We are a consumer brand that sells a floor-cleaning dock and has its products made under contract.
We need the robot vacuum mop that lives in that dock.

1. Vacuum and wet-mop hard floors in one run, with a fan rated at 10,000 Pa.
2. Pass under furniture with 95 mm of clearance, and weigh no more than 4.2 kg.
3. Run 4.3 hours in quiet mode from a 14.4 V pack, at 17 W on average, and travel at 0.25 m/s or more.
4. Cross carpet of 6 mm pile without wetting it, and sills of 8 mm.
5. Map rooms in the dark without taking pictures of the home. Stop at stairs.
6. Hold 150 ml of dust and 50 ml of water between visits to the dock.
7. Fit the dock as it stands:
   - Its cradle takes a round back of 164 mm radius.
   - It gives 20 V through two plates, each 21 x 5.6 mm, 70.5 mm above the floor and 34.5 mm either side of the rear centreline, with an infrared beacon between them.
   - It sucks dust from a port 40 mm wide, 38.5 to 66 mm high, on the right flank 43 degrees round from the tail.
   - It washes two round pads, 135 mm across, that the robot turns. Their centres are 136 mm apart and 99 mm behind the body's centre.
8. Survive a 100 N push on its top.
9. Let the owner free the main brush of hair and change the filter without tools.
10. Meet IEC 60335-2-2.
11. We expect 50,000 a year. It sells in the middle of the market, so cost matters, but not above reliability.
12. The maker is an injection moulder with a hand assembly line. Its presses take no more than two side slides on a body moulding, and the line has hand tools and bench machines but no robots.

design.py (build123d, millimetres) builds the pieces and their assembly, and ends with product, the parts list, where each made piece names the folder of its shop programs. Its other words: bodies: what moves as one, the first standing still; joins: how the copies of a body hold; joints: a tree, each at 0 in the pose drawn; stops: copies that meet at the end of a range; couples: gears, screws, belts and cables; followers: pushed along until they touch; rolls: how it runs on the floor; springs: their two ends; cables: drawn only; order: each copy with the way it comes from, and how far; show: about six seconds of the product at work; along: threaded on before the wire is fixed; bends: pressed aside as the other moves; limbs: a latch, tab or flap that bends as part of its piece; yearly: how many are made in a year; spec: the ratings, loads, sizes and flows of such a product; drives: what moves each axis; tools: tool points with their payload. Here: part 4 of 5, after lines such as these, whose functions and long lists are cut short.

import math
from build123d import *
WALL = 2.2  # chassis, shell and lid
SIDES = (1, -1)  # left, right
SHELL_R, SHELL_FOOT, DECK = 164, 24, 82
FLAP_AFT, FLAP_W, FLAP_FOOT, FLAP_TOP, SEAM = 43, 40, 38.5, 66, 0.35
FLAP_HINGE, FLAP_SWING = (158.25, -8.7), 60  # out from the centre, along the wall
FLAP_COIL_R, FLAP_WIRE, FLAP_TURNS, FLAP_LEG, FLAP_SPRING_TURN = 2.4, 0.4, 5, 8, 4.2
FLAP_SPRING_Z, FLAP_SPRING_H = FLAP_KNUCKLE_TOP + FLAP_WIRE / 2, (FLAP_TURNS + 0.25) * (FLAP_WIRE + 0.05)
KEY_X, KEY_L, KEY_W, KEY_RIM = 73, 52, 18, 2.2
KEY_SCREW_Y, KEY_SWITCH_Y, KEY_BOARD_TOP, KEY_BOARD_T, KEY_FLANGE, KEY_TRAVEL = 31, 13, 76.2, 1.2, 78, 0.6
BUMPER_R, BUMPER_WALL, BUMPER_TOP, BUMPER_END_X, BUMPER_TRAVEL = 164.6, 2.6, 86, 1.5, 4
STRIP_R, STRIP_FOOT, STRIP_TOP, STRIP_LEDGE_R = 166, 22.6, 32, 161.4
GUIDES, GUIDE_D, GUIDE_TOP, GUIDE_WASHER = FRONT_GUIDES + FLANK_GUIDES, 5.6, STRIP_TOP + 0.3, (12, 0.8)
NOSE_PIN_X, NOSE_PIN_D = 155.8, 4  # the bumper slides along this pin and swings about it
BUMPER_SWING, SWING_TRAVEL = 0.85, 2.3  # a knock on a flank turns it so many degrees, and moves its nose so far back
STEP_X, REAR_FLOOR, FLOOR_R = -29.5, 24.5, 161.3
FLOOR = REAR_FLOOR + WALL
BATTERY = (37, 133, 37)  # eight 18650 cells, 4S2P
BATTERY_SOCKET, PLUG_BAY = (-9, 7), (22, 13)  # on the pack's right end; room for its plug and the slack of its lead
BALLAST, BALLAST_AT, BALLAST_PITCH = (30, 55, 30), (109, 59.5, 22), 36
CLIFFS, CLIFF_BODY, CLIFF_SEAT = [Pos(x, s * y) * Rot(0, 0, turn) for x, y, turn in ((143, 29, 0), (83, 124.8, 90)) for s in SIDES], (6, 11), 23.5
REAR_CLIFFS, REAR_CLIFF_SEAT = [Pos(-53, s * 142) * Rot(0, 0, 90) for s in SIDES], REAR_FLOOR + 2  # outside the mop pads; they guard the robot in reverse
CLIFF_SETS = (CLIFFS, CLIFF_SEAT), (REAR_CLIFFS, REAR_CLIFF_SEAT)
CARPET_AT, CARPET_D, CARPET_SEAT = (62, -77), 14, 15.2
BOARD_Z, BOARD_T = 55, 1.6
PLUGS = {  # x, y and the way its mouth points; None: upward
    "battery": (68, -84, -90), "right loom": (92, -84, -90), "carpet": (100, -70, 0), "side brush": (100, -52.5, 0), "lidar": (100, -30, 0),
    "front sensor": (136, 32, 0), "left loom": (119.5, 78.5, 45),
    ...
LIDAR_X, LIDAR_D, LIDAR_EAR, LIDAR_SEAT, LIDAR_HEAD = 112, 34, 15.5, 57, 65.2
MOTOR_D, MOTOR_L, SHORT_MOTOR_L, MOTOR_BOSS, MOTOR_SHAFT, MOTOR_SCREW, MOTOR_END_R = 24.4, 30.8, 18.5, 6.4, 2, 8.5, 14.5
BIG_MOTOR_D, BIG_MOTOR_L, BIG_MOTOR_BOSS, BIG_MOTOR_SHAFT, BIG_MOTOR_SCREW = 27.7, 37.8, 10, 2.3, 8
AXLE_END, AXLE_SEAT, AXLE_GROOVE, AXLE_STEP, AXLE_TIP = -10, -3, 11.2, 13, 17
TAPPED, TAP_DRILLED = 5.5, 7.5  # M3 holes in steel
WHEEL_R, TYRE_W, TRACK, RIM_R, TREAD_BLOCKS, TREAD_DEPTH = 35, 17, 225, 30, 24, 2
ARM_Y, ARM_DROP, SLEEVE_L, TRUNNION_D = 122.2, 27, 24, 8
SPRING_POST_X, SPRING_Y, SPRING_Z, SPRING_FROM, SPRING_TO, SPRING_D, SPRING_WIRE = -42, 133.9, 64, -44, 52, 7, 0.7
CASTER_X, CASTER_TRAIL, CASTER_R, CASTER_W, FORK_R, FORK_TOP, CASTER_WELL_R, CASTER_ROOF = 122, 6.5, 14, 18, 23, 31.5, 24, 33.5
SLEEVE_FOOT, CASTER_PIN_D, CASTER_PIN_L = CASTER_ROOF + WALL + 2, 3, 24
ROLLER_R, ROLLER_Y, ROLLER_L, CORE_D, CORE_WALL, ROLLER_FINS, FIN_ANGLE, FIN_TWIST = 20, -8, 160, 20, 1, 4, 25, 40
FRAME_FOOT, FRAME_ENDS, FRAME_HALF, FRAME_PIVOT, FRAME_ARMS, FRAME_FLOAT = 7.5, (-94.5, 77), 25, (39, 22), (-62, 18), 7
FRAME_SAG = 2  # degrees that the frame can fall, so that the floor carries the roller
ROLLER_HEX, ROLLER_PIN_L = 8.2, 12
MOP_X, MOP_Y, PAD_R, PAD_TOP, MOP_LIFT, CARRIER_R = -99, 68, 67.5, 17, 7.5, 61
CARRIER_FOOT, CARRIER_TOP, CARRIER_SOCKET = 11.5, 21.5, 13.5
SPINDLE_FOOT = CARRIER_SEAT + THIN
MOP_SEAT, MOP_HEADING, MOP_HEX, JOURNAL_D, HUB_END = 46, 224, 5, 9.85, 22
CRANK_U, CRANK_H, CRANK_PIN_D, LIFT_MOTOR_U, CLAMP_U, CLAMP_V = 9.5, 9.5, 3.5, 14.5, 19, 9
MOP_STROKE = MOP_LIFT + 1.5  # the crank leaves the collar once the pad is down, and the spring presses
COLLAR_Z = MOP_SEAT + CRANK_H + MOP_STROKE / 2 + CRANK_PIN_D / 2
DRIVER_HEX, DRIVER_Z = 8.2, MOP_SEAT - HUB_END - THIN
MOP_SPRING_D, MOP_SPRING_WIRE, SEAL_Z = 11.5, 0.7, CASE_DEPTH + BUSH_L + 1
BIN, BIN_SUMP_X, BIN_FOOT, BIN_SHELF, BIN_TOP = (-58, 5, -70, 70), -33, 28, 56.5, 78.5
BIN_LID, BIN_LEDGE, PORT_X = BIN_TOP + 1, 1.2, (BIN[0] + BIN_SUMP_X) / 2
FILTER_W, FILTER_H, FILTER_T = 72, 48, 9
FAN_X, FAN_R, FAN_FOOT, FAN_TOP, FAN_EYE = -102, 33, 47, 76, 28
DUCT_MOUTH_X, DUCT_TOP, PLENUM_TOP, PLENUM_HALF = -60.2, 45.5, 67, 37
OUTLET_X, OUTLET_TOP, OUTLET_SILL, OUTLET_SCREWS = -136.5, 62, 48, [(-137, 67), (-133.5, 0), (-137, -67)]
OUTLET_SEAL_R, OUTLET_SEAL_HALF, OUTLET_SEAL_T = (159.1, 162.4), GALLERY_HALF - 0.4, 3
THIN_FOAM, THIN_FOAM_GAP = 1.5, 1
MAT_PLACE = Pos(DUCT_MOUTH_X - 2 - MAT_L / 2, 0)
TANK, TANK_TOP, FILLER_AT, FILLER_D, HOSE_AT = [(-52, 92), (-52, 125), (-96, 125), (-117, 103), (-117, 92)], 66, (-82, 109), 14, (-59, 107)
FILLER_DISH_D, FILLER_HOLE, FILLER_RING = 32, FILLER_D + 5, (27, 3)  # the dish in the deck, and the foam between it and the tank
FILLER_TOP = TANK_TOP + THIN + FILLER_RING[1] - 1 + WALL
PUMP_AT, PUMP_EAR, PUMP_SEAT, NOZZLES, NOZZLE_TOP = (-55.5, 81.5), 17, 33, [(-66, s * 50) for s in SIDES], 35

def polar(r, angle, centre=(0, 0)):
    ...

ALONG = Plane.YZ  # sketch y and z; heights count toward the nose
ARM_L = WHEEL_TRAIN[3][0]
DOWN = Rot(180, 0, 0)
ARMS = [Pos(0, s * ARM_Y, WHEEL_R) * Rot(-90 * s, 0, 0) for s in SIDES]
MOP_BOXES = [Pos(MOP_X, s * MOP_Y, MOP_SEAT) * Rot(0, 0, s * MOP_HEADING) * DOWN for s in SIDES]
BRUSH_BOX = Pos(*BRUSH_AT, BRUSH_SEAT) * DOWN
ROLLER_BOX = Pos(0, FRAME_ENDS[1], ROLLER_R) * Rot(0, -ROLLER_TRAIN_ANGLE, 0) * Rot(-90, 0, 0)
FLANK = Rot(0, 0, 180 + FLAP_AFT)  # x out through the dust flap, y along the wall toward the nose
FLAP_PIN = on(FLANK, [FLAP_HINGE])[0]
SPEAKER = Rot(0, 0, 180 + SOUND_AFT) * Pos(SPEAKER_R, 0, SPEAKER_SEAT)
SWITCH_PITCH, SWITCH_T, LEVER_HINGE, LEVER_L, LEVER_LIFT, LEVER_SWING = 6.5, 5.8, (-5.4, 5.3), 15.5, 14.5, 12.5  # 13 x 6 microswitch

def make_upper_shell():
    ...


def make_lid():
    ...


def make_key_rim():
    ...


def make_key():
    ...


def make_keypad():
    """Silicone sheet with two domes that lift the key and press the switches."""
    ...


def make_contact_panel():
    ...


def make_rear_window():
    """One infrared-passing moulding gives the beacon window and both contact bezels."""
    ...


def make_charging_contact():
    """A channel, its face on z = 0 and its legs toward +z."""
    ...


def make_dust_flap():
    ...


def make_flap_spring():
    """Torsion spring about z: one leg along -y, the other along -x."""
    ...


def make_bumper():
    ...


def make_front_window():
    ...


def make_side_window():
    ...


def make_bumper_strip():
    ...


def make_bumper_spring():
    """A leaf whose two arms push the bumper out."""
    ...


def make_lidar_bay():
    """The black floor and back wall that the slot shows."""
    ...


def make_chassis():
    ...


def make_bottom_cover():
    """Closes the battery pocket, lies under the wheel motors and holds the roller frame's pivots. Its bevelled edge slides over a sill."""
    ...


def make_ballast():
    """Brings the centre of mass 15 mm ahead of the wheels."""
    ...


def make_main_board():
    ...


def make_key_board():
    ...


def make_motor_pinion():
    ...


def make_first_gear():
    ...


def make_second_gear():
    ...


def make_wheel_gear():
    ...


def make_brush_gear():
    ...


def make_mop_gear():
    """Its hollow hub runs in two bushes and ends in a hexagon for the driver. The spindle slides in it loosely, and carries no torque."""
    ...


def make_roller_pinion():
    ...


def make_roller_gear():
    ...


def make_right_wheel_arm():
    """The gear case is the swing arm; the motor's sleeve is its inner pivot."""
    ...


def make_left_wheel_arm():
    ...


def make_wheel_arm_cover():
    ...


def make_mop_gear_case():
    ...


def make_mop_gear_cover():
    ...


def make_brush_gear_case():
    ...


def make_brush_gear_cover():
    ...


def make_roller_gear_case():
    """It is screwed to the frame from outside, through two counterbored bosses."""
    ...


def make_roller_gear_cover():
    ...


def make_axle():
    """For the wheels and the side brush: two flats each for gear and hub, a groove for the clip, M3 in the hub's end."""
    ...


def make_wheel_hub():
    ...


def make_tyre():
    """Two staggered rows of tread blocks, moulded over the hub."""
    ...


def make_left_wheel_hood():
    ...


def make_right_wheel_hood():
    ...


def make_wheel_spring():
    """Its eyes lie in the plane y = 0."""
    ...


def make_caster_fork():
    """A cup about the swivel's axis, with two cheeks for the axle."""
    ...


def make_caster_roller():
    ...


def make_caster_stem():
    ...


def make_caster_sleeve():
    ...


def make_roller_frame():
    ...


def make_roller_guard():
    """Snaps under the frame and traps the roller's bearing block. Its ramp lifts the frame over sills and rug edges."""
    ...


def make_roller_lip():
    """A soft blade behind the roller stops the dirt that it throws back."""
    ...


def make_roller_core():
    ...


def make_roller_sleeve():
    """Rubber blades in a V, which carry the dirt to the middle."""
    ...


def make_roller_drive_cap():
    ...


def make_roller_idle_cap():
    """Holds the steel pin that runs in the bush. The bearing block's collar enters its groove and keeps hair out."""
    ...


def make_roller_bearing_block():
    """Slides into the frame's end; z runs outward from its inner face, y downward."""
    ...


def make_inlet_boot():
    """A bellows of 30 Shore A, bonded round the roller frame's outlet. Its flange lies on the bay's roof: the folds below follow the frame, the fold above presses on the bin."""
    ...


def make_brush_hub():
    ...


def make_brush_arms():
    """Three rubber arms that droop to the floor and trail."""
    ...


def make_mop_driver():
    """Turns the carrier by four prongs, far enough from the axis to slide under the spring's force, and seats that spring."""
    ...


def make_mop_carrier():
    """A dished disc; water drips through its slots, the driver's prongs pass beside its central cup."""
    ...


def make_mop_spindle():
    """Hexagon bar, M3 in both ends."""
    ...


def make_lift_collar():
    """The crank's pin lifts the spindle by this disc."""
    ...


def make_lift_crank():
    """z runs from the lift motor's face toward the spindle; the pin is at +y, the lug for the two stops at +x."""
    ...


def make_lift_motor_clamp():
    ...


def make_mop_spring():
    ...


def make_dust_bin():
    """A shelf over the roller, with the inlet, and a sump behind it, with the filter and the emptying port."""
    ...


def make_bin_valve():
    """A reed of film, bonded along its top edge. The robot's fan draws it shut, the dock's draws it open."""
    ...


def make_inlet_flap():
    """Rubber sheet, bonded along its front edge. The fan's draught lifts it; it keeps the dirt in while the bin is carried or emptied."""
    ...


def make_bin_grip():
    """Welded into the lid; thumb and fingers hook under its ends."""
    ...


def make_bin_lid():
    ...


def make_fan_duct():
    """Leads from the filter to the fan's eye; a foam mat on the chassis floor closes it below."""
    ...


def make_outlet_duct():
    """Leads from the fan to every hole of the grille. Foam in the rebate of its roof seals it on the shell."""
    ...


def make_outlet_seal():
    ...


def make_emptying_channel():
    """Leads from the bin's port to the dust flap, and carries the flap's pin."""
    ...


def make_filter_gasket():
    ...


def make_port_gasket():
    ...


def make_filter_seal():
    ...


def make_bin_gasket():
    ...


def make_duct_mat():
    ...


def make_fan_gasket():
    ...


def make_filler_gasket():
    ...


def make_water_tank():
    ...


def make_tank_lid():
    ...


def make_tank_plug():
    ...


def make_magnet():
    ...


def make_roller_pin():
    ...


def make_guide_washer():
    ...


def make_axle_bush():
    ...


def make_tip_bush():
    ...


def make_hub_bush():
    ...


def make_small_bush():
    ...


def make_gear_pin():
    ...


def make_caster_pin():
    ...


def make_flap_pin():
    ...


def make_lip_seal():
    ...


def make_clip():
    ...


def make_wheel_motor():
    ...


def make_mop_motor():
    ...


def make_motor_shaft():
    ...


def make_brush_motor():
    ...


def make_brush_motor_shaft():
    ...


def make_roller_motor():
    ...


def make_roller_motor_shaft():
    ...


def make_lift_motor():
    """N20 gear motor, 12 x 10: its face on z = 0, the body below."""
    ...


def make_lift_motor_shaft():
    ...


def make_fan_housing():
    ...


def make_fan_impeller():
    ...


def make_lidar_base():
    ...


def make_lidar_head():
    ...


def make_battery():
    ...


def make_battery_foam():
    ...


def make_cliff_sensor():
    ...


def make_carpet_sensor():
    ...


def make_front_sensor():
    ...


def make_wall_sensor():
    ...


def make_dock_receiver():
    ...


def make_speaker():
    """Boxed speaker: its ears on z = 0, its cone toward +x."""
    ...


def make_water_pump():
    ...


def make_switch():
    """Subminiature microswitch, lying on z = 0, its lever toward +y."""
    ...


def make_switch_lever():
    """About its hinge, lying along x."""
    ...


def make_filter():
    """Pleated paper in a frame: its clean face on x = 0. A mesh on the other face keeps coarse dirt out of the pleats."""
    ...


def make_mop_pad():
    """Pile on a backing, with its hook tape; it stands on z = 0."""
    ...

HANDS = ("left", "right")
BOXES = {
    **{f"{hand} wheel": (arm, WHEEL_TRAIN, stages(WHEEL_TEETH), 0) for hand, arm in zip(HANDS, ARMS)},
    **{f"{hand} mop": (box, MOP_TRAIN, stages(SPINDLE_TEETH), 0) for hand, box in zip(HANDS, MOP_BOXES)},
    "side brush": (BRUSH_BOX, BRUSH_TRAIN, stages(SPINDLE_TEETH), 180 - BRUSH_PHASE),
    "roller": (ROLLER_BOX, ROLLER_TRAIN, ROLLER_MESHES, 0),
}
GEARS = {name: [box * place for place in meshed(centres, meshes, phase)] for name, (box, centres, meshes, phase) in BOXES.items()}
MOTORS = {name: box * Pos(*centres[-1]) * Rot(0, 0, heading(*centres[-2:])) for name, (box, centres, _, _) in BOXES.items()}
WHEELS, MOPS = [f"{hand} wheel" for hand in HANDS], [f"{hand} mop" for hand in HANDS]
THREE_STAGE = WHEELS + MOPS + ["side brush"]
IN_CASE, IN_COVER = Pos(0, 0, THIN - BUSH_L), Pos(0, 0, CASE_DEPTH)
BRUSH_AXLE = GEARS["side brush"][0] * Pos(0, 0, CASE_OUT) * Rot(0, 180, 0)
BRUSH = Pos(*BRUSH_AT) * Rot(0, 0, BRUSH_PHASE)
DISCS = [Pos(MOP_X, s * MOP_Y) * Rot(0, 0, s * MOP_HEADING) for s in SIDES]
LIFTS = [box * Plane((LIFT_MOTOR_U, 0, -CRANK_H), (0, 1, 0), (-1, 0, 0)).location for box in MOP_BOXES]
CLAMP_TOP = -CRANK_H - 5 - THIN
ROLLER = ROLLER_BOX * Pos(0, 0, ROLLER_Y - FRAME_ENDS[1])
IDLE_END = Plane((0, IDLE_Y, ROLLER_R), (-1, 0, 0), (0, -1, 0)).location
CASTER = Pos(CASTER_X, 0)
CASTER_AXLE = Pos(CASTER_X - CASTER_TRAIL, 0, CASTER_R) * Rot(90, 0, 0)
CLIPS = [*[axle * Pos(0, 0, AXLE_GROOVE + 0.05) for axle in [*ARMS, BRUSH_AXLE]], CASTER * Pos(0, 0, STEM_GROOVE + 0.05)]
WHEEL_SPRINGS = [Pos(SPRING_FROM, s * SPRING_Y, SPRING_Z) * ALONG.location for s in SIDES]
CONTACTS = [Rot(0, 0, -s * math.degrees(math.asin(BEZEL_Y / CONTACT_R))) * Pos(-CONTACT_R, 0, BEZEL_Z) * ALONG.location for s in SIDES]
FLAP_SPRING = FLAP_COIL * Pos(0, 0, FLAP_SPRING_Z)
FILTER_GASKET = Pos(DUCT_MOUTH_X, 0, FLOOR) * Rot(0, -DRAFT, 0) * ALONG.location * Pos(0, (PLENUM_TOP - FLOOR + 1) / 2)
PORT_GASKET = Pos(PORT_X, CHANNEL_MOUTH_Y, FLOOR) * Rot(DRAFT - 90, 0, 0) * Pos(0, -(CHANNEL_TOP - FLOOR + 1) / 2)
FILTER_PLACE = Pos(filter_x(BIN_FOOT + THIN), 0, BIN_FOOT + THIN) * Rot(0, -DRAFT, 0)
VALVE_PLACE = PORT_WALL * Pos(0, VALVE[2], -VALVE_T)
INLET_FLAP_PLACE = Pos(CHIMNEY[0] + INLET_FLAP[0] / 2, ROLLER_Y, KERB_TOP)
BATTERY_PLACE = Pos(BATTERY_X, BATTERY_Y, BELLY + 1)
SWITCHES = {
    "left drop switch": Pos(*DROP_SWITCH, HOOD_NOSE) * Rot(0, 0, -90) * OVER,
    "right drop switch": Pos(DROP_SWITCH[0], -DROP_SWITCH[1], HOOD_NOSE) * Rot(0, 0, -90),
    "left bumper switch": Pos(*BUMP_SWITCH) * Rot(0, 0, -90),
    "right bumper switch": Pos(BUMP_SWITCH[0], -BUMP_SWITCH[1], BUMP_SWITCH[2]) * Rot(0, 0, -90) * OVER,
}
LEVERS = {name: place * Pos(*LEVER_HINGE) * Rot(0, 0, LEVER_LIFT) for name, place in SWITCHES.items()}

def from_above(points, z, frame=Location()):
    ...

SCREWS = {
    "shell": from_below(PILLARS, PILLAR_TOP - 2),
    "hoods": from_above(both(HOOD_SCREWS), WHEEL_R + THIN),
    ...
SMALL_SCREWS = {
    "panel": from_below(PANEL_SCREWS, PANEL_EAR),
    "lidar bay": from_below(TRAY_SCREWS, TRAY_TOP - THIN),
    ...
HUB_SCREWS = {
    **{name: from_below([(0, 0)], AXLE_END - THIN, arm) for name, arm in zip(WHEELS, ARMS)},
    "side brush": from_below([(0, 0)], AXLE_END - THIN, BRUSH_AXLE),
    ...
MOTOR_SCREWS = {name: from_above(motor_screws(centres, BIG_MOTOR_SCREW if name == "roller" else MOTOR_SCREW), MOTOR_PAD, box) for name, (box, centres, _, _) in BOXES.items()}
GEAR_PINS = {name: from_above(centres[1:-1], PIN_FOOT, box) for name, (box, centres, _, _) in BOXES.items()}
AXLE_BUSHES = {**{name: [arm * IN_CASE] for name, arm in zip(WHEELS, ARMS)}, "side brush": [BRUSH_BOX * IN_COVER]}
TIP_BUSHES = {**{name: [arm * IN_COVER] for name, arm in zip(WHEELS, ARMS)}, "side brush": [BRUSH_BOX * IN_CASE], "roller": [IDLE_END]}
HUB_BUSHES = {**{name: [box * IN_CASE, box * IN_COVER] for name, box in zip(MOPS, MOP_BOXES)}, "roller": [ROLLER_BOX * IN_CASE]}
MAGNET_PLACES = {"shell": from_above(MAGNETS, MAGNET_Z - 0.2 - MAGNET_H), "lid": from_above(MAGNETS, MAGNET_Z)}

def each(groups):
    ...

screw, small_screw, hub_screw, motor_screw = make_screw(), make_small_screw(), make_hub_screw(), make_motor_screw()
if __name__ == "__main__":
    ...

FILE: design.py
    pinion, first_gear, second_gear, gear_pin, axle = make_motor_pinion(), make_first_gear(), make_second_gear(), make_gear_pin(), make_axle()
    axle_bush, tip_bush, hub_bush = make_axle_bush(), make_tip_bush(), make_hub_bush()
    arm_cover, wheel_gear, wheel_hub, tyre, wheel_spring = make_wheel_arm_cover(), make_wheel_gear(), make_wheel_hub(), make_tyre(), make_wheel_spring()
    wheel_motor, mop_motor, shaft = make_wheel_motor(), make_mop_motor(), make_motor_shaft()
    mop_case, mop_cover, mop_gear, lip_seal, driver = make_mop_gear_case(), make_mop_gear_cover(), make_mop_gear(), make_lip_seal(), make_mop_driver()
    spindle, collar, carrier, mop_pad, mop_spring = make_mop_spindle(), make_lift_collar(), make_mop_carrier(), make_mop_pad(), make_mop_spring()
    lift_motor, lift_shaft, crank, clamp = make_lift_motor(), make_lift_motor_shaft(), make_lift_crank(), make_lift_motor_clamp()
    contact, magnet, guide_washer, cliff_sensor = make_charging_contact(), make_magnet(), make_guide_washer(), make_cliff_sensor()
    switch, lever, clip = make_switch(), make_switch_lever(), make_clip()
    assembly = Compound(children=[
        Location() * make_chassis(),  # Chassis-1
        Location() * make_upper_shell(),  # Upper shell-1
        Location() * make_lid(),  # Lid-1
        Location() * make_bottom_cover(),  # Bottom cover-1
        Location() * make_key_rim(),  # Key rim-1
        Location() * make_key(),  # Key-1
        Location() * make_keypad(),  # Keypad-1
        Pos(0, 0, KEY_BOARD_TOP - KEY_BOARD_T) * make_key_board(),  # Key board-1
        Pos(0, 0, BOARD_Z) * make_main_board(),  # Main board-1
        Location() * make_contact_panel(),  # Contact panel-1
        Location() * make_rear_window(),  # Rear window-1
        *[place * contact for place in CONTACTS],  # Charging contact
        Location() * make_dock_receiver(),  # Dock receiver-1
        Location() * make_dust_flap(),  # Dust flap-1
        FLAP_SPRING * make_flap_spring(),  # Flap spring-1
        Pos(*FLAP_PIN, REAR_FLOOR) * make_flap_pin(),  # Flap pin-1
        Location() * make_bumper(),  # Bumper-1
        Location() * make_bumper_strip(),  # Bumper strip-1
        Location() * make_bumper_spring(),  # Bumper spring-1
        Location() * make_front_window(),  # Front window-1
        Location() * make_side_window(),  # Side window-1
        Location() * make_wall_sensor(),  # Wall sensor-1
        Location() * make_front_sensor(),  # Front sensor-1
        *[place * guide_washer for place in from_above(GUIDES, GUIDE_TOP)],  # Guide washer
        Location() * make_lidar_bay(),  # Lidar bay-1
        Pos(LIDAR_X, 0) * make_lidar_base(),  # Lidar base-1
        Pos(LIDAR_X, 0) * make_lidar_head(),  # Lidar head-1
        ARMS[0] * make_left_wheel_arm(),  # Left wheel arm-1
        ARMS[1] * make_right_wheel_arm(),  # Right wheel arm-1
        *[arm * arm_cover for arm in ARMS],  # Wheel arm cover
        *[MOTORS[name] * wheel_motor for name in WHEELS],  # Wheel motor
        *[GEARS[name][-1] * shaft for name in WHEELS],  # Wheel motor shaft
        *[GEARS[name][0] * wheel_gear for name in WHEELS],  # Wheel gear
        *[place * axle for place in [*ARMS, BRUSH_AXLE]],  # Axle
        *[arm * wheel_hub for arm in ARMS],  # Wheel hub
        *[arm * tyre for arm in ARMS],  # Tyre
        *[place * wheel_spring for place in WHEEL_SPRINGS],  # Wheel spring
        Location() * make_left_wheel_hood(),  # Left wheel hood-1
        Location() * make_right_wheel_hood(),  # Right wheel hood-1
        CASTER * make_caster_fork(),  # Caster fork-1
        CASTER * make_caster_stem(),  # Caster stem-1
        CASTER * make_caster_sleeve(),  # Caster sleeve-1
        CASTER_AXLE * make_caster_roller(),  # Caster roller-1
        CASTER_AXLE * Pos(0, 0, -CASTER_PIN_L / 2) * make_caster_pin(),  # Caster pin-1
        *[box * mop_case for box in MOP_BOXES],  # Mop gear case
        *[box * mop_cover for box in MOP_BOXES],  # Mop gear cover
        *[MOTORS[name] * mop_motor for name in MOPS],  # Mop motor
        *[GEARS[name][-1] * shaft for name in MOPS],  # Mop motor shaft
        *[GEARS[name][0] * mop_gear for name in MOPS],  # Mop gear
        *[box * Pos(0, 0, SEAL_Z) * lip_seal for box in MOP_BOXES],  # Lip seal
        *[place * driver for place in DISCS],  # Mop driver
        *[place * Pos(0, 0, CARRIER_SOCKET) * mop_spring for place in DISCS],  # Mop spring
        *[place * spindle for place in DISCS],  # Mop spindle
        *[place * Pos(0, 0, COLLAR_Z) * collar for place in DISCS],  # Lift collar
        *[place * carrier for place in DISCS],  # Mop carrier
        *[place * Pos(0, 0, MOP_LIFT) * mop_pad for place in DISCS],  # Mop pad
        *[place * lift_motor for place in LIFTS],  # Lift motor
        *[place * lift_shaft for place in LIFTS],  # Lift motor shaft
        *[place * crank for place in LIFTS],  # Lift crank
        *[box * Pos(CLAMP_U, 0, CLAMP_TOP) * clamp for box in MOP_BOXES],  # Lift motor clamp
        BRUSH_BOX * make_brush_gear_case(),  # Brush gear case-1
        BRUSH_BOX * make_brush_gear_cover(),  # Brush gear cover-1
        MOTORS["side brush"] * make_brush_motor(),  # Brush motor-1
        GEARS["side brush"][-1] * make_brush_motor_shaft(),  # Brush motor shaft-1
        GEARS["side brush"][0] * make_brush_gear(),  # Brush gear-1
        BRUSH * make_brush_hub(),  # Brush hub-1
        BRUSH * make_brush_arms(),  # Brush arms-1
        Location() * make_roller_frame(),  # Roller frame-1
        Location() * make_roller_guard(),  # Roller guard-1
        Location() * make_roller_lip(),  # Roller lip-1
        Location() * make_inlet_boot(),  # Inlet boot-1
        ROLLER_BOX * make_roller_gear_case(),  # Roller gear case-1
        ROLLER_BOX * make_roller_gear_cover(),  # Roller gear cover-1
        ROLLER_BOX * IN_COVER * make_small_bush(),  # Small bush-1
        MOTORS["roller"] * make_roller_motor(),  # Roller motor-1
        GEARS["roller"][-1] * make_roller_motor_shaft(),  # Roller motor shaft-1
        GEARS["roller"][-1] * make_roller_pinion(),  # Roller pinion-1
        GEARS["roller"][0] * make_roller_gear(),  # Roller gear-1
        ROLLER * make_roller_core(),  # Roller core-1
        ROLLER * make_roller_sleeve(),  # Roller sleeve-1
        ROLLER * Pos(0, 0, ROLLER_L / 2) * make_roller_drive_cap(),  # Roller drive cap-1
        ROLLER * DOWN * Pos(0, 0, ROLLER_L / 2) * make_roller_idle_cap(),  # Roller idle cap-1
        ROLLER * DOWN * Pos(0, 0, (ROLLER_L - ROLLER_PIN_L) / 2) * make_roller_pin(),  # Roller pin-1
        IDLE_END * make_roller_bearing_block(),  # Roller bearing block-1
        *[GEARS[name][-1] * pinion for name in THREE_STAGE],  # Motor pinion
        *[GEARS[name][2] * first_gear for name in THREE_STAGE],  # First gear
        *[GEARS[name][1] * second_gear for name in BOXES],  # Second gear
        *[place * clip for place in CLIPS],  # Clip
        *[place * gear_pin for place in each(GEAR_PINS)],  # Gear pin
        *[place * axle_bush for place in each(AXLE_BUSHES)],  # Axle bush
        *[place * tip_bush for place in each(TIP_BUSHES)],  # Tip bush
        *[place * hub_bush for place in each(HUB_BUSHES)],  # Hub bush
        Location() * make_dust_bin(),  # Dust bin-1
        Location() * make_bin_lid(),  # Bin lid-1
        Location() * make_bin_grip(),  # Bin grip-1
        INLET_FLAP_PLACE * make_inlet_flap(),  # Inlet flap-1
        Pos((BIN[0] + BIN[1]) / 2, 0, BIN_LID - THIN_FOAM) * make_bin_gasket(),  # Bin gasket-1
        VALVE_PLACE * make_bin_valve(),  # Bin valve-1
        FILTER_PLACE * make_filter(),  # Filter-1
        FILTER_PLACE * Pos(-THIN_FOAM, 0, FILTER_H / 2) * ALONG.location * make_filter_seal(),  # Filter seal-1
        MAT_PLACE * Pos(0, 0, FLOOR) * make_duct_mat(),  # Duct mat-1
        FILTER_GASKET * make_filter_gasket(),  # Filter gasket-1
        PORT_GASKET * make_port_gasket(),  # Port gasket-1
        Location() * make_fan_duct(),  # Fan duct-1
        Pos(FAN_X, 0, DUCT_TOP) * make_fan_gasket(),  # Fan gasket-1
        Location() * make_fan_housing(),  # Fan housing-1
        Pos(FAN_X, 0) * make_fan_impeller(),  # Fan impeller-1
        Location() * make_outlet_duct(),  # Outlet duct-1
        Pos(0, 0, OUTLET_TOP - OUTLET_SEAL_T) * make_outlet_seal(),  # Outlet seal-1
        Location() * make_emptying_channel(),  # Emptying channel-1
        Location() * make_water_tank(),  # Water tank-1
        Location() * make_tank_lid(),  # Tank lid-1
        Pos(*FILLER_AT) * make_tank_plug(),  # Tank plug-1
        Pos(*FILLER_AT, FILLER_TOP - WALL - FILLER_RING[1]) * make_filler_gasket(),  # Filler gasket-1
        Pos(*PUMP_AT, PUMP_SEAT) * make_water_pump(),  # Water pump-1
        BATTERY_PLACE * make_battery(),  # Battery-1
        BATTERY_PLACE * Pos(0, 0, BATTERY[2]) * make_battery_foam(),  # Battery foam-1
        Pos(*BALLAST_AT) * make_ballast(),  # Ballast-1
        SPEAKER * make_speaker(),  # Speaker-1
        Pos(*CARPET_AT, CARPET_SEAT) * make_carpet_sensor(),  # Carpet sensor-1
        *[place * Pos(0, 0, top) * cliff_sensor for places, top in CLIFF_SETS for place in places],  # Cliff sensor
        *[place * switch for place in SWITCHES.values()],  # Switch
        *[place * lever for place in LEVERS.values()],  # Switch lever
        *[place * magnet for place in each(MAGNET_PLACES)],  # Magnet
        *[place * screw for place in each(SCREWS)],  # Screw
        *[place * small_screw for place in each(SMALL_SCREWS)],  # Small screw
        *[place * hub_screw for place in each(HUB_SCREWS)],  # Hub screw, nylon patch
        *[place * motor_screw for place in each(MOTOR_SCREWS)],  # Motor screw, nylon patch
    ])


# ---------------------------------------------------------------- the product

UP, BELOW, NOSE, TAIL, LEFT, RIGHT = [0, 0, 1], [0, 0, -1], [1, 0, 0], [-1, 0, 0], [0, 1, 0], [0, -1, 0]
WHITE, GREY, SLATE, BLACK, PANE, NATURAL = (f"#{colour} plastic" for colour in ("e9e8e5", "b6b7b3", "56575a", "1c1c1e", "232020", "f1efe6"))


def at(place, *point):
    return [round(v, 3) for v in (place * Pos(*point or (0, 0, 0))).position]


def way(place, *direction):
    return [round(v, 6) for v in (place * Pos(*direction or UP)).position - place.position]


def copies(name, count):
    return [f"{name}-{k + 1}" for k in range(count)]


def numbered(name, groups):
    """The names of the copies in each group of places."""
    names = iter(copies(name, len(each(groups))))
    return {group: [next(names) for _ in places] for group, places in groups.items()}


def ones(*names):
    return [f"{name}-1" for name in names]


screws, small_screws, hub_screws = numbered("Screw", SCREWS), numbered("Small screw", SMALL_SCREWS), numbered("Hub screw, nylon patch", HUB_SCREWS)
motor_fixings, gear_pins, magnets = numbered("Motor screw, nylon patch", MOTOR_SCREWS), numbered("Gear pin", GEAR_PINS), numbered("Magnet", MAGNET_PLACES)
axle_bushes, tip_bushes, hub_bushes = numbered("Axle bush", AXLE_BUSHES), numbered("Tip bush", TIP_BUSHES), numbered("Hub bush", HUB_BUSHES)


def gearbox(name, carrier, case, cover, bushes, motor, output, rated, peak, rpm):
    """The copies of one gearbox, and the body that carries it. Its gears run from the output to the motor."""
    k = list(BOXES).index(name) + 1
    gears = [output, f"Second gear-{k}", "Roller pinion-1"] if name == "roller" else [output, f"Second gear-{k}", f"First gear-{k}", f"Motor pinion-{k}"]
    fixed = [case, cover, *bushes, motor, *gear_pins[name], *motor_fixings[name]]
    return name, {"on": carrier, "case": case, "cover": cover, "bushes": bushes, "motor": motor, "shaft": motor.replace("motor-", "motor shaft-"),
                  "gears": gears, "fixed": fixed, "rating": {"rated": rated, "peak": peak, "speed": rpm * 6}}


DRIVES = dict([
    *[gearbox(name, f"{hand} arm", f"{hand.title()} wheel arm-1", f"Wheel arm cover-{k}", axle_bushes[name] + tip_bushes[name], f"Wheel motor-{k}", f"Wheel gear-{k}", 0.2, 0.6, 82)
      for k, (name, hand) in enumerate(zip(WHEELS, HANDS), 1)],
    *[gearbox(name, "frame", f"Mop gear case-{k}", f"Mop gear cover-{k}", hub_bushes[name], f"Mop motor-{k}", f"Mop gear-{k}", 0.15, 0.5, 180) for k, name in enumerate(MOPS, 1)],
    gearbox("side brush", "frame", "Brush gear case-1", "Brush gear cover-1", tip_bushes["side brush"] + axle_bushes["side brush"], "Brush motor-1", "Brush gear-1", 0.035, 0.12, 220),
    gearbox("roller", "roller frame", "Roller gear case-1", "Roller gear cover-1", hub_bushes["roller"] + ["Small bush-1"], "Roller motor-1", "Roller gear-1", 0.054, 0.25, 1000),
])


def made(name, material, finish, **more):
    return name, {"folder": name.lower().replace(" ", "_"), "material": material, "finish": finish, **more}


def bought(name, sold_as, finish=None, **more):
    return name, {"bought": sold_as, **({"finish": finish} if finish else {}), **more}


def unit(fixed, moving, sold_as, finishes, grams, **more):
    return bought(fixed, sold_as, finishes[0], grams=grams[0], **more), bought(moving, sold_as, finishes[1], grams=grams[1])


def motor_unit(name, sold_as, grams, apart=MOTOR_SCREW):
    tapped = [{"male": False, "d": 2.5, "pitch": 0.45, "from": [0, s * apart, 0], "to": [0, s * apart, -3]} for s in SIDES]
    return unit(name, f"{name} shaft", sold_as, ("zinc steel", "steel"), grams, threads=tapped)


def m3(x, y, z0, z1):
    return {"male": False, "d": 3, "pitch": 0.5, "from": [x, y, z0], "to": [x, y, z1]}


BRONZE = {"material": "sintered bronze SINT-A50, oil-soaked"}
pieces = dict([
    *[made(name, "ABS", WHITE) for name in ("Upper shell", "Lid", "Contact panel", "Dust flap")],
    *[made(name, "PC-ABS V0", GREY) for name in ("Chassis", "Bottom cover")],
    made("Bumper", "PC-ABS", WHITE),
    made("Bumper strip", "ABS", GREY),
    made("Key", "PC", WHITE),
    *[made(name, "PC", PANE) for name in ("Front window", "Side window", "Rear window")],
    *[made(name, "ABS", BLACK) for name in ("Key rim", "Lidar bay", "Fan duct", "Outlet duct", "Emptying channel")],
    *[made(name, "ABS", SLATE) for name in ("Left wheel hood", "Right wheel hood", "Roller frame", "Roller guard", "Bin lid", "Bin grip", "Lift motor clamp")],
    made("Mop carrier", "ABS", WHITE),
    made("Dust bin", "PC", "clear"),
    *[made(name, "PP", NATURAL) for name in ("Water tank", "Tank lid")],
    *[made(name, "PC-ABS", SLATE) for name in ("Left wheel arm", "Right wheel arm", "Wheel arm cover", "Mop gear case", "Mop gear cover", "Brush gear case", "Brush gear cover",
                                               "Roller gear case", "Roller gear cover")],
    *[made(name, "acetal (POM)", NATURAL) for name in ("Motor pinion", "First gear", "Second gear", "Wheel gear", "Mop gear", "Brush gear", "Roller pinion", "Roller gear",
                                                       "Mop driver", "Lift crank", "Lift collar", "Caster sleeve", "Roller bearing block")],
    *[made(name, "acetal (POM)", SLATE) for name in ("Wheel hub", "Brush hub")],
    *[made(name, "PA6", BLACK) for name in ("Caster fork", "Caster roller")],
    *[made(name, "PA6", SLATE) for name in ("Roller drive cap", "Roller idle cap")],
    made("Tyre", "TPU", "dark grey rubber"),
    *[made(name, "TPE", "#5d5d5c rubber") for name in ("Brush arms", "Roller sleeve")],
    *[made(name, "rubber NBR", "black rubber") for name in ("Roller lip", "Inlet flap")],
    made("Bin valve", "PET", "clear", flexible=True),
    *[made(name, "silicone", "grey rubber") for name in ("Keypad", "Tank plug")],
    made("Inlet boot", "TPE", "black rubber"),
    *[made(name, "foam", "black foam") for name in ("Filter gasket", "Port gasket", "Fan gasket", "Filter seal", "Bin gasket", "Duct mat", "Battery foam", "Outlet seal", "Filler gasket")],
    made("Roller core", "aluminium 6063-T6", "aluminium"),
    made("Axle", "free-cutting steel 11SMnPb30", "nickel", threads=[m3(0, 0, AXLE_END, AXLE_END + TAPPED)]),
    made("Mop spindle", "stainless steel 303", "stainless steel", threads=[m3(0, 0, SPINDLE_FOOT, SPINDLE_FOOT + TAPPED), m3(0, 0, COLLAR_Z, COLLAR_Z - TAPPED)]),
    made("Ballast", "mild steel S235", "zinc steel", threads=[m3(0, s * BALLAST_PITCH / 2, 0, TAPPED) for s in SIDES]),
    made("Caster stem", "cold-heading steel C10C", "nickel"),
    made("Charging contact", "phosphor bronze", "nickel", flexible=True),
    made("Bumper spring", "stainless spring steel 301", "stainless steel", flexible=True),
    made("Flap spring", "stainless spring steel 301", "stainless steel", flexible=True),
    made("Wheel spring", "spring steel", "zinc steel"),
    made("Mop spring", "stainless steel 304", "stainless steel"),
    *[made(name, "FR4", "green plastic") for name in ("Main board", "Key board")],
    bought("Screw", "TAPPING 2.9x9.5"),
    bought("Small screw", "TAPPING 2.2x6.5"),
    bought("Hub screw, nylon patch", "ISO7045 M3x6"),
    bought("Motor screw, nylon patch", "ISO7045 M2.5x5"),
    bought("Gear pin", "ISO2338 2x16"),
    bought("Caster pin", "hinge pin 3 x 24, knurled at one end, stainless steel", "stainless steel", material="stainless steel 303", grams=1.3),
    bought("Flap pin", "hinge pin 2 x 45, knurled at one end, stainless steel", "stainless steel", material="stainless steel 303", grams=1.1),
    bought("Roller pin", "hardened and ground pin 4 e8 x 12, knurled at one end, stainless steel", "stainless steel", material="stainless steel 420", grams=1.1),
    bought("Clip", "DIN6799 4"),
    bought("Magnet", "MAGNET 6x2"),
    bought("Guide washer", "penny washer M3, 12 x 0.8, zinc steel", "zinc steel", material="steel", grams=0.66),
    bought("Axle bush", "sintered bronze bush 6 x 10 x 4", "bronze", grams=1.3, **BRONZE),
    bought("Tip bush", "sintered bronze bush 4 x 8 x 4", "bronze", grams=1, **BRONZE),
    bought("Hub bush", "sintered bronze bush 10 x 14 x 4", "bronze", grams=2, **BRONZE),
    bought("Small bush", "sintered bronze bush 3 x 6 x 4", "bronze", grams=0.6, **BRONZE),
    bought("Lip seal", "springless shaft seal 10 x 14 x 3, NBR", "black rubber", material="rubber NBR", grams=0.3),
    *motor_unit("Wheel motor", "brushed DC motor 370, 14.4 V, 6000 rpm, 5 mN m, with knurled shaft, Hall encoder and suppression capacitors", (55, 0.9)),
    *motor_unit("Mop motor", "brushed DC motor 370, 14.4 V, 10000 rpm, 4.5 mN m, with knurled shaft and suppression capacitors", (51, 0.9)),
    *motor_unit("Brush motor", "brushed DC motor 310, 14.4 V, 12500 rpm, 1 mN m, with knurled shaft and suppression capacitors", (25, 0.6)),
    *motor_unit("Roller motor", "brushed DC motor 385, 14.4 V, 9500 rpm, 8 mN m, with knurled shaft, suppression capacitors and keyed socket", (73, 1.5), BIG_MOTOR_SCREW),
    *unit("Lift motor", "Lift motor shaft", "N20 gear motor 6 V, 60 rpm, with short shaft and Hall encoder", ("steel", "steel"), (11, 0.5)),
    *unit("Fan housing", "Fan impeller", "brushless suction fan motor 14.4 V 60 W, 10000 Pa, 30000 rpm, with driver and speed signal", (BLACK, SLATE), (135, 15)),
    *unit("Lidar base", "Lidar head", "time-of-flight lidar scanner 5 V 1.2 W, 360 rpm, with motor and angle encoder", (BLACK, BLACK), (30, 14)),
    *unit("Switch", "Switch lever", "lever microswitch 12.8 x 5.8, 1 A, 0.8 N, with solder tags", (BLACK, "stainless steel"), (0.5, 0.1)),
    bought("Battery", "lithium-ion battery pack 4S2P 18650, 14.4 V 5.2 Ah, with protection board, balancing, thermistor and keyed socket", "#2f5fa8 plastic", grams=390),
    bought("Filter", "pleated HEPA filter 72 x 48 x 9 in a plastic frame, with a mesh pre-screen", "white paper", grams=12),
    bought("Mop pad", "microfibre mop pad 135, with self-adhesive hook tape", "#a09f9c fabric", material="fabric", grams=18),
    bought("Water pump", "peristaltic pump 5 V 1 W, two outlets", SLATE, grams=24),
    bought("Speaker", "boxed speaker 8 ohm 1 W", BLACK, grams=8),
    bought("Cliff sensor", "infrared reflective cliff sensor 3.3 V, clip-in", BLACK, grams=1.5),
    bought("Carpet sensor", "ultrasonic carpet sensor 300 kHz, 5 V", "aluminium", grams=3),
    bought("Front sensor", "line-laser obstacle sensor 5 V", BLACK, grams=12),
    bought("Wall sensor", "infrared wall-following sensor 3.3 V, with keyed socket", BLACK, grams=2),
    bought("Dock receiver", "infrared docking receiver 38 kHz, 3.3 V", BLACK, grams=2),
])

bodies = {
    "frame": ["Chassis-1"],
    "lid": ["Lid-1", *magnets["lid"]],
    "bin": ones("Dust bin", "Bin lid", "Bin grip", "Bin gasket", "Bin valve", "Inlet flap", "Filter", "Filter seal"),
    "key": ["Key-1"],
    "flap": ["Dust flap-1"],
    "bumper": ones("Bumper", "Bumper strip", "Front window", "Side window", "Wall sensor") + small_screws["bumper"],
    "lidar head": ["Lidar head-1"],
    "impeller": ["Fan impeller-1"],
    "caster fork": ones("Caster fork", "Caster stem", "Caster pin") + ["Clip-4"],
    "caster roller": ["Caster roller-1"],
    "roller frame": ones("Roller frame", "Roller guard", "Roller lip", "Inlet boot", "Roller bearing block") + DRIVES["roller"]["fixed"] + tip_bushes["roller"] + small_screws["roller"] + small_screws["roller frame"],
    "roller": ones("Roller gear", "Roller core", "Roller sleeve", "Roller drive cap", "Roller idle cap", "Roller pin"),
    "side brush": ones("Brush gear", "Brush hub", "Brush arms") + ["Axle-3", "Clip-3"] + hub_screws["side brush"],
}


def hinge(name, carrier, point, axis, moves=None, **more):
    return {"name": name, "type": "hinge", "on": carrier, "moves": moves or name, "at": list(point), "axis": axis, **more}


def slide(name, carrier, point, axis, ends, moves=None, **more):
    return {"name": name, "type": "slide", "on": carrier, "moves": moves or name, "at": list(point), "axis": axis, "range": ends, **more}


def stop(joint, value, *between):
    return {"joint": joint, "at": value, "between": list(between)}


joints = [
    slide("lid", "frame", (0, 0, DECK), UP, [0, 90], loose=True),  # four pairs of magnets hold it with about 20 N
    slide("bin", "frame", (BIN_SUMP_X, 0, BIN_FOOT), UP, [0, 70], loose=True, after={"lid": 90}),
    slide("key", "frame", (KEY_X, 0, DECK), UP, [-KEY_TRAVEL, 0]),
    {"name": "bumper", "type": "turn-slide", "on": "frame", "moves": "bumper", "at": [NOSE_PIN_X, 0, STRIP_TOP], "axis": NOSE, "about": UP,
     "range": {"slide": [-BUMPER_TRAVEL, 0], "turn": [-BUMPER_SWING, BUMPER_SWING]}, "after": {"bumper.slide": -SWING_TRAVEL}},
    hinge("flap", "frame", (*FLAP_PIN, FLAP_FOOT), BELOW, range=[0, FLAP_SWING]),
    hinge("lidar", "frame", (LIDAR_X, 0, LIDAR_HEAD), UP, "lidar head"),
    hinge("fan", "frame", (FAN_X, 0, OUTLET_TOP), UP, "impeller"),
    hinge("caster swivel", "frame", (CASTER_X, 0, SLEEVE_FOOT), UP, "caster fork"),
    hinge("caster roll", "caster fork", at(CASTER_AXLE), LEFT, "caster roller"),
    hinge("roller float", "frame", (FRAME_PIVOT[0], ROLLER_Y, FRAME_PIVOT[1]), LEFT, "roller frame", range=[-FRAME_SAG, FRAME_FLOAT], holds_by="load", lifted=True),  # it rides on the floor, and sags only when lifted
]
stops = [
    stop("key", 0, "Key-1", "Key rim-1"), stop("key", -KEY_TRAVEL, "Key-1", "Keypad-1"),
    stop("bumper.slide", 0, "Bumper strip-1", "Chassis-1"), stop("bumper.slide", -BUMPER_TRAVEL, "Bumper strip-1", "Chassis-1"), stop("bumper.slide", -BUMPER_TRAVEL, "Bumper-1", "Upper shell-1"),
    stop("flap", 0, "Dust flap-1", "Emptying channel-1"), stop("flap", FLAP_SWING, "Dust flap-1", "Emptying channel-1"),
    stop("roller float", -FRAME_SAG, "Roller frame-1", "Bottom cover-1"), stop("roller float", FRAME_FLOAT, "Roller frame-1", "Chassis-1"),
]
drives = [
    {"joint": "lidar", "by": ones("Lidar base", "Lidar head"), "rated": 0.001, "peak": 0.003, "speed": 360 * 6},
    {"joint": "fan", "by": ones("Fan housing", "Fan impeller"), "rated": 0.012, "peak": 0.016, "speed": 30000 * 6},
]
springs = [
    {"copy": "Flap spring-1", "from": ["frame", at(FLAP_SPRING, -FLAP_LEG, FLAP_COIL_R, FLAP_SPRING_H)], "to": ["flap", at(FLAP_SPRING, FLAP_COIL_R, -FLAP_LEG, 0)]},
]
couples, followers = [], []
joins = [
    *[[copy, "Upper shell-1", "glue"] for copy in magnets["shell"]],
    *[[copy, "Lid-1", "glue"] for copy in magnets["lid"]],
    *[[copy, "Rear window-1", "clamp"] for copy in copies("Charging contact", 2)],
    *[[copy, "Chassis-1", "snap"] for copy in copies("Cliff sensor", len(CLIFFS + REAR_CLIFFS))],
    *[ones(*pair) + [how] for *pair, how in (
        ("Rear window", "Contact panel", "glue"), ("Dock receiver", "Rear window", "glue"), ("Front window", "Bumper", "glue"), ("Side window", "Bumper", "glue"),
        ("Wall sensor", "Side window", "glue"), ("Carpet sensor", "Chassis", "glue"), ("Battery foam", "Battery", "glue"),
        ("Filter gasket", "Fan duct", "glue"), ("Fan gasket", "Fan duct", "glue"), ("Port gasket", "Emptying channel", "glue"), ("Duct mat", "Chassis", "glue"),
        ("Filter seal", "Filter", "glue"), ("Bin gasket", "Bin lid", "glue"), ("Bin valve", "Dust bin", "glue"), ("Flap pin", "Chassis", "press"),
        ("Outlet seal", "Outlet duct", "glue"), ("Filler gasket", "Upper shell", "glue"), ("Inlet flap", "Dust bin", "glue"), ("Bin grip", "Bin lid", "weld"),
        ("Tank lid", "Water tank", "weld"), ("Tank plug", "Tank lid", "press"), ("Bin lid", "Dust bin", "snap"),
        ("Caster stem", "Caster fork", "press"), ("Caster pin", "Caster fork", "press"), ("Roller pin", "Roller idle cap", "press"),
        ("Bumper spring", "Chassis", "clamp"),  # it is woven between three pegs, under the front sensor
        ("Brush arms", "Brush hub", "overmould"), ("Roller sleeve", "Roller core", "overmould"), ("Roller drive cap", "Roller core", "glue"), ("Roller idle cap", "Roller core", "glue"),
        ("Roller guard", "Roller frame", "snap"), ("Roller lip", "Roller guard", "glue"), ("Inlet boot", "Roller frame", "glue"))],
    *[[clip, shaft_copy, "snap"] for clip, shaft_copy in zip(copies("Clip", len(CLIPS)), copies("Axle", 3) + ["Caster stem-1"])],
    ["Brush gear-1", "Axle-3", "press"],
    [*tip_bushes["roller"], "Roller bearing block-1", "press"],
]

for k, (hand, s) in enumerate(zip(HANDS, SIDES), 1):
    wheel, mop, arm, hood = f"{hand} wheel", f"{hand} mop", f"{hand} arm", f"{hand.title()} wheel hood-1"
    bodies[arm] = DRIVES[wheel]["fixed"] + small_screws[wheel]
    bodies[wheel] = [f"{name}-{k}" for name in ("Wheel gear", "Axle", "Clip", "Wheel hub", "Tyre")] + hub_screws[wheel]
    joints.append(hinge(arm, "frame", (ARM_L, s * ARM_Y, WHEEL_R), RIGHT, range=[0, ARM_DROP], holds_by="load", lifted=True))  # the robot's weight keeps it up
    stops += [stop(arm, 0, DRIVES[wheel]["case"], hood), stop(arm, ARM_DROP, DRIVES[wheel]["case"], hood)]
    springs.append({"copy": f"Wheel spring-{k}", "from": ["frame", [SPRING_FROM, s * SPRING_Y, SPRING_Z]], "to": [arm, [SPRING_TO, s * SPRING_Y, SPRING_Z]]})
    joins += [[f"Wheel gear-{k}", f"Axle-{k}", "press"], [f"Wheel hub-{k}", f"Axle-{k}", "press"], [f"Tyre-{k}", f"Wheel hub-{k}", "overmould"]]

    bodies[mop] = [f"Mop gear-{k}", f"Mop driver-{k}"]
    bodies[f"{mop} disc"] = [f"{name}-{k}" for name in ("Mop spindle", "Lift collar", "Mop carrier", "Mop pad")] + hub_screws[f"{mop} collar"] + hub_screws[f"{mop} carrier"]
    bodies[f"{hand} lift"] = [f"Lift crank-{k}", f"Lift motor shaft-{k}"]
    joints.append(hinge(f"{hand} lift", "frame", at(LIFTS[k - 1]), way(LIFTS[k - 1]), range=[0, 180]))
    stops += [stop(f"{hand} lift", end, f"Lift crank-{k}", f"Mop gear case-{k}") for end in (0, 180)]  # at power-up it runs to the upper one, until its encoder stands still
    drives.append({"joint": f"{hand} lift", "by": [f"Lift motor-{k}", f"Lift motor shaft-{k}"], "rated": 0.04, "peak": 0.12, "speed": 45 * 6})
    followers.append({"joint": f"{mop} disc", "between": [f"Lift collar-{k}", f"Lift crank-{k}"], "toward": -1})
    springs.append({"copy": f"Mop spring-{k}", "from": [mop, [MOP_X, s * MOP_Y, DRIVER_Z]], "to": [f"{mop} disc", [MOP_X, s * MOP_Y, CARRIER_SOCKET]]})
    joins += [[f"Lift crank-{k}", f"Lift motor shaft-{k}", "press"], [f"Mop driver-{k}", f"Mop gear-{k}", "press"], [f"Lip seal-{k}", f"Mop gear cover-{k}", "press"]]
    joins.append([f"Mop pad-{k}", f"Mop carrier-{k}", "glue"])  # only the hook tape is glued, and the pad peels off it

for name, drive in DRIVES.items():
    box, _, meshes, _ = BOXES[name]
    axis = LEFT if name in (*WHEELS, "roller") else UP
    shafts = [name, *[f"{name} {gear}" for gear in ("second gear", "first gear")[:len(meshes) - 1]], f"{name} rotor"]
    joints += [hinge(shaft_name, drive["on"], at(place), axis) for shaft_name, place in zip(shafts, GEARS[name])]
    for k, (wheel, pinion) in enumerate(meshes):
        bodies[shafts[k + 1]] = [drive["gears"][k + 1]]
        couples.append({"follows": shafts[k + 1], "drive": shafts[k], "ratio": -wheel / pinion, "between": [drive["gears"][k + 1], drive["gears"][k]]})
    bodies[shafts[-1]].append(drive["shaft"])
    drives.append({"joint": name, "by": [drive["motor"], drive["shaft"]], **drive["rating"]})
    joins += [[copy, drive["case"], "press"] for copy in [drive["bushes"][0], *gear_pins[name]]]  # light push fits; the closed case shuts them in
    joins += [[drive["bushes"][1], drive["cover"], "press"], [drive["gears"][-1], drive["shaft"], "press"]]

joints += [slide(f"{mop} disc", mop, (MOP_X, s * MOP_Y, MOP_SEAT), UP, [-MOP_STROKE, 0], lifted=True) for mop, s in zip(MOPS, SIDES)]  # the last 1.5 mm come only when lifted

# Each switch sits on two pegs, shut in by the lidar bay.
for k, (name, striker) in enumerate(zip(SWITCHES, ones("Left wheel arm", "Right wheel arm", "Bumper", "Bumper")), 1):
    bodies[name] = [f"Switch lever-{k}"]
    joints.append(hinge(name, "frame", at(LEVERS[name], 0, 0, SWITCH_T / 2), way(LEVERS[name]), range=[-LEVER_SWING, 0]))
    followers.append({"joint": name, "between": [f"Switch lever-{k}", striker], "toward": 1})


def put(what, source=None, travel=None, **more):
    what = [what] if isinstance(what, str) else what
    return {"put": what, **({"from": source, "travel": travel} if source else {}), **more}


def clip_on(k):
    return put(f"Clip-{k}", path=[way(CLIPS[k - 1], 0, -7.5, 0), way(CLIPS[k - 1], 0, 0, 35)])


def group(name, *steps):
    return {"group": name, "steps": list(steps)}


def gearbox_steps(name, output, seal=()):
    """Motor and pins go into the open case, then the gears from the motor outward, but the output before the gear that drives it, then the cover."""
    drive, box = DRIVES[name], BOXES[name][0]
    out, back = way(box), way(box, *BELOW)
    return [
        group(f"{name} cover", put(drive["cover"]), put(drive["bushes"][1], back, 12), *seal),
        put(drive["case"]),
        put(drive["bushes"][0], out, 20),
        put([drive["motor"], drive["shaft"]], back, 70),
        put(motor_fixings[name], out, 20),
        put(drive["gears"][-1], out, 20),
        put(gear_pins[name], out, 20),
        *[put(gear, out, 20) for gear in drive["gears"][2:-1]],
        put(output, out, 40),
        put(drive["gears"][1], out, 25),
        put(f"@{name} cover", out, 25),
    ]


def wheel_module(name, k):
    out, back = way(ARMS[k - 1]), way(ARMS[k - 1], *BELOW)
    return group(
        f"{name} module",
        group(f"{name} axle", put(f"Axle-{k}"), put(f"Wheel gear-{k}", out, 25), clip_on(k)),
        group(f"{name} tyre", put(f"Wheel hub-{k}"), put(f"Tyre-{k}", back, 25)),
        *gearbox_steps(name, f"@{name} axle"),
        put(small_screws[name], out, 15), put(f"@{name} tyre", back, 50), put(hub_screws[name], back, 20))


def mop_module(name, k):
    return group(
        f"{name} module",
        group(f"{name} lift", put([f"Lift motor-{k}", f"Lift motor shaft-{k}"]), put(f"Lift crank-{k}", way(LIFTS[k - 1]), 12)),
        *gearbox_steps(name, f"Mop gear-{k}", [put(f"Lip seal-{k}", BELOW, 10)]),
        put(small_screws[f"{name} cover"], BELOW, 15),
        put(f"@{name} lift", UP, 40), put(f"Lift motor clamp-{k}", UP, 30), put(small_screws[name], UP, 30),
        group(f"{name} spindle", put(f"Mop spindle-{k}"), put(f"Lift collar-{k}", UP, 10), put(hub_screws[f"{name} collar"], UP, 12)),
        put(f"@{name} spindle", UP, 70))


# Tyres, brush arms and roller sleeve are moulded onto their hubs, not pushed on
order = [
    put("Chassis-1"),
    put(copies("Cliff sensor", len(CLIFFS + REAR_CLIFFS)) + ones("Carpet sensor", "Ballast", "Caster sleeve", "Bumper spring", "Duct mat"), UP, 70),
    put("Front sensor-1", UP, 50),
    put(hub_screws["ballast"], BELOW, 30),
    put(small_screws["caster"] + small_screws["front sensor"], UP, 50),
    group("caster", put("Caster fork-1"), put("Caster stem-1", BELOW, 45), put("Caster roller-1", BELOW, 35), put("Caster pin-1", RIGHT, 40)),
    put("@caster", BELOW, 55),
    clip_on(4),
    *[step for k, name in enumerate(WHEELS, 1) for step in (wheel_module(name, k), put(f"@{name} module", UP, 90))],
    put(copies("Wheel spring", 2), UP, 30),
    put(ones("Left wheel hood", "Right wheel hood"), UP, 50),
    put(screws["hoods"], UP, 60),
    *[put([f"Switch-{k}", f"Switch lever-{k}"], UP, 30) for k in (1, 2)],
    group("brush module", group("brush axle", put("Axle-3"), put("Brush gear-1", UP, 25), clip_on(3)), *gearbox_steps("side brush", "@brush axle"),
          put(small_screws["side brush cover"], BELOW, 15)),
    put("@brush module", UP, 70),
    *[step for k, name in enumerate(MOPS, 1) for step in (mop_module(name, k), put(f"@{name} module", UP, 80))],
    put(screws["side brush"] + screws["mop drives"], UP, 60),
    *[put([f"Switch-{k}", f"Switch lever-{k}"], UP, 40) for k in (3, 4)],
    group("fan duct", put("Fan duct-1"), put("Filter gasket-1", NOSE, 10), put("Fan gasket-1", UP, 30)),
    group("channel", put("Emptying channel-1"), put("Port gasket-1", LEFT, 10)),
    group("outlet", put("Outlet duct-1"), put("Outlet seal-1", UP, 10)),
    put("@fan duct", UP, 60), put("@channel", UP, 60), put("@outlet", UP, 60),
    put(screws["ducts"], BELOW, 25),
    put(ones("Fan housing", "Fan impeller"), UP, 40),
    put("Water pump-1", UP, 55), put("Speaker-1", UP, 40),
    put(screws["fan"] + small_screws["pump"] + small_screws["speaker"], UP, 50),
    group("tank", put("Water tank-1"), put("Tank lid-1", UP, 10)),
    put("@tank", UP, 60),
    put("Bumper strip-1", UP, 70),
    put(copies("Guide washer", len(GUIDES)), UP, 50),
    put(screws["guides"], UP, 60),
    put("Main board-1", UP, 30),
    put(ones("Lidar base", "Lidar head"), UP, 40),
    put(screws["board"] + small_screws["lidar"], UP, 35),
    group("rear window", put("Rear window-1"), *[put(copy, way(place, *BELOW), 12) for copy, place in zip(copies("Charging contact", 2), CONTACTS)], put("Dock receiver-1", NOSE, 15)),
    group("contact panel", put("Contact panel-1"), put("@rear window", NOSE, 30)),
    group("top",
          put("Upper shell-1"), put(magnets["shell"], UP, 10), put("Filler gasket-1", BELOW, 60),
          put("@contact panel", TAIL, 35), put(small_screws["panel"], BELOW, 60),
          put("Key rim-1", BELOW, 70), put("Key-1", BELOW, 70), put("Keypad-1", BELOW, 70), put("Key board-1", BELOW, 70), put(small_screws["key"], BELOW, 70),
          put("Lidar bay-1", BELOW, 60), put(small_screws["lidar bay"], BELOW, 60)),
    put("@top", UP, 70),
    put(screws["shell"], BELOW, 80),
    put("Tank plug-1", UP, 25),
    group("front", put("Bumper-1"), put("Front window-1", TAIL, 20), put("Side window-1", LEFT, 20), put("Wall sensor-1", LEFT, 20)),
    put("@front", NOSE, 170),
    put(small_screws["bumper"], BELOW, 40),
    group("flap", put("Dust flap-1"), put("Flap spring-1", UP, 15)),
    put("@flap", way(FLANK, 0.8, 0.6, 0), 30),
    put("Flap pin-1", BELOW, 70),
    group("roller", put("Roller core-1"), put("Roller sleeve-1", LEFT, 170), put("Roller drive cap-1", LEFT, 15), put("Roller idle cap-1", RIGHT, 15), put("Roller pin-1", RIGHT, 15)),
    group("roller bearing", put("Roller bearing block-1"), put(tip_bushes["roller"], LEFT, 10)),
    group("roller with bearing", put("@roller"), put("@roller bearing", RIGHT, 12)),
    group("roller drive", *gearbox_steps("roller", "Roller gear-1"), put(small_screws["roller"], LEFT, 15)),
    group("roller module",
          put("Roller frame-1"), put("@roller with bearing", BELOW, 50), put("@roller drive", LEFT, 60),
          put(small_screws["roller frame"], LEFT, 25), put("Roller guard-1", BELOW, 25), put("Roller lip-1", BELOW, 10)),
    put("@roller module", BELOW, 80),
    put("Inlet boot-1", UP, 45),
    group("battery", put("Battery-1"), put("Battery foam-1", UP, 5)),
    put("@battery", BELOW, 60),
    put("Bottom cover-1", BELOW, 25),
    put(small_screws["bottom cover"], BELOW, 20),
    group("brush", put("Brush hub-1"), put("Brush arms-1", UP, 25)),
    put("@brush", BELOW, 25),
    put(hub_screws["side brush"], BELOW, 20),
    put(copies("Mop driver", 2), BELOW, 30), put(copies("Mop spring", 2), BELOW, 30), put(copies("Mop carrier", 2), BELOW, 30),
    put([copy for name in MOPS for copy in hub_screws[f"{name} carrier"]], BELOW, 25),
    put(copies("Mop pad", 2), BELOW, 25),
    group("filter", put("Filter-1"), put("Filter seal-1", TAIL, 10)),
    group("bin lid", put("Bin lid-1"), put("Bin grip-1", UP, 10), put("Bin gasket-1", BELOW, 25)),
    group("bin", put("Dust bin-1"), put("Bin valve-1", RIGHT, 10), put("Inlet flap-1", UP, 20), put("@filter", UP, 55), put("@bin lid", UP, 25)),
    put("@bin", UP, 70),
    group("lid", put("Lid-1"), put(magnets["lid"], BELOW, 10)),
    put("@lid", UP, 20),
]


def lead(d, colour, *corners, moves="frame", moving=1):
    """A cable along these corners, each rounded to 3.2 diameters. Its last points lie on the body that moves."""
    corners = [Vector(*corner) for corner in corners]
    ways = [(b - a).normalized() for a, b in zip(corners, corners[1:])]
    points = [(corners[0], ways[0])]
    for corner, before, after in zip(corners[1:], ways, ways[1:]):
        reach = 3.2 * d * math.tan(math.radians(before.get_angle(after)) / 2)
        points += [(corner - before * reach, before), (corner + after * reach, after)]
    points.append((corners[-1], ways[-1]))
    points = [here for here, last in zip(points, [None, *points]) if last is None or (here[0] - last[0]).length > 0.2]
    on_bodies = ["frame"] * (len(points) - moving) + [moves] * moving
    return {"d": d, "finish": f"{colour} rubber", "through": [[body, [round(v, 2) for v in point], [round(v, 3) for v in to]] for body, (point, to) in zip(on_bodies, points)]}


def ribbon(colours, d, *corners, fork=None, **more):
    """Wires side by side; fork: where one of the outer two ends, if on a tag of its own."""
    colours, corners, across = colours.split(), [Vector(*corner) for corner in corners], []
    for before, after in zip([corners[0], *corners], [*corners[1:], corners[-1]]):
        side = Vector(before.Y - after.Y, after.X - before.X) + Vector(0, 2.9)  # upright runs lie along y
        across.append(side.normalized() * (-1 if across and side.dot(across[-1]) < 0 else 1))
    wires = [[corner + side * (k - (len(colours) - 1) / 2) * d for corner, side in zip(corners, across)] for k in range(len(colours))]
    if fork:
        wires[0][-1], wires[-1][-1] = sorted((corners[-1], Vector(*fork)), key=lambda tag: tag.dot(across[-2]))
    return [lead(d, colour, *wire, **more) for colour, wire in zip(colours, wires)]


def tag(name, length, side, d=MOTOR_D):
    return at(MOTORS[name], 0, side * d / 3, -length - 1.4)


def terminal(name, k):
    return at(SWITCHES[name], 5.08 * k, -5, SWITCH_T / 2)


def plug(name, along=0):
    """Where a lead leaves its plug on the main board; along: off the plug's middle."""
    x, y, mouth = PLUGS[name]
    if mouth is None:
        return x, y + along, BOARD_Z + BOARD_T + 5
    return *polar(along, mouth + 90, (x, y)), BOARD_Z + BOARD_T + 2


# Supply rails
#   PACK      battery, 14.4 V, behind a 10 A fuse. The dock's 20 V reach it through the rear contacts and a BQ24650, which charges by itself: 1.2 A up to 16.8 V, between 0 and 45 C.
#   VBAT      PACK behind the main switch, which the power key turns on and the controller holds: the six H-bridges, the fan and the converter.
#   +5V       step-down converter from VBAT, 3 A: mop lifts, pump, audio amplifier.
#   +5V_SCAN  +5V behind a switch, off in the dock: lidar, front and carpet sensors.
#   +3V3      linear regulator from +5V, 1 A: controller, navigation module with Wi-Fi, inertial sensor, encoders, infrared sensors, keys.
# Loads, each on the plug of its name
#   wheels (2 x 1.5 A stalled), mops (2 x 1.8 A), roller (3 A, two contacts a pole), side brush (0.6 A, behind a resettable fuse): one DRV8870 each, 3.6 A peak
#   the controller reads the currents of mops, roller and side brush; the wheels' encoders come in the motors' cables
#   lifts (2 x 0.4 A) and their encoders: one TB6612; fan (4.2 A, three contacts a pole): its own driver, with PWM and speed signal; pump (0.2 A): a MOSFET; speaker: class-D amplifier
#   lidar and front sensor: serial ports of the navigation module; carpet sensor, dock receiver and rear cliff sensors: inputs; left and right loom: front cliff sensors, bumper and drop switches, wall sensor
# There is no stop button: a key, a drop, cliff or bumper signal puts the bridges to sleep, and a controller that hangs is reset by its watchdog and lets the main switch go.
cables = [
    *ribbon("red red yellow black black", 1.6, plug("battery"), (68, -91, 58), (67, -88.5, 49.5), (60.5, -59, 47), (60.5, -62, 22),
            at(BATTERY_PLACE, BATTERY_SOCKET[0], 2 - BATTERY[1] / 2, BATTERY_SOCKET[1])),  # two wires a pole; the plug reaches below the belly
    lead(2.4, "black", plug("left wheel"), (53, 73, 69), (54.5, 86.5, 68.5), (54.5, 90.3, 46.7), moves="left arm"),
    lead(2.4, "black", plug("right wheel"), (54.5, -67, 70.5), (54.5, -82, 67), (54.5, -90.3, 46.7), moves="right arm"),
    *ribbon("red red black black", 1.1, plug("roller"), (53, 15, 68), (38, 12, 66), (13, 11.5, 58), (13, 20.5, 57), (37, 20, 58), (36, 29, 57), (23, 28.5, 56),
            at(MOTORS["roller"], 0, 0, -BIG_MOTOR_L - 6), moves="roller frame"),  # a loop lets the module be plugged in below the robot
    *ribbon("red black", 1, plug("side brush"), (104, -52.5, 59), (109, -52.5, 61), tag("side brush", SHORT_MOTOR_L, 1), fork=tag("side brush", SHORT_MOTOR_L, -1)),
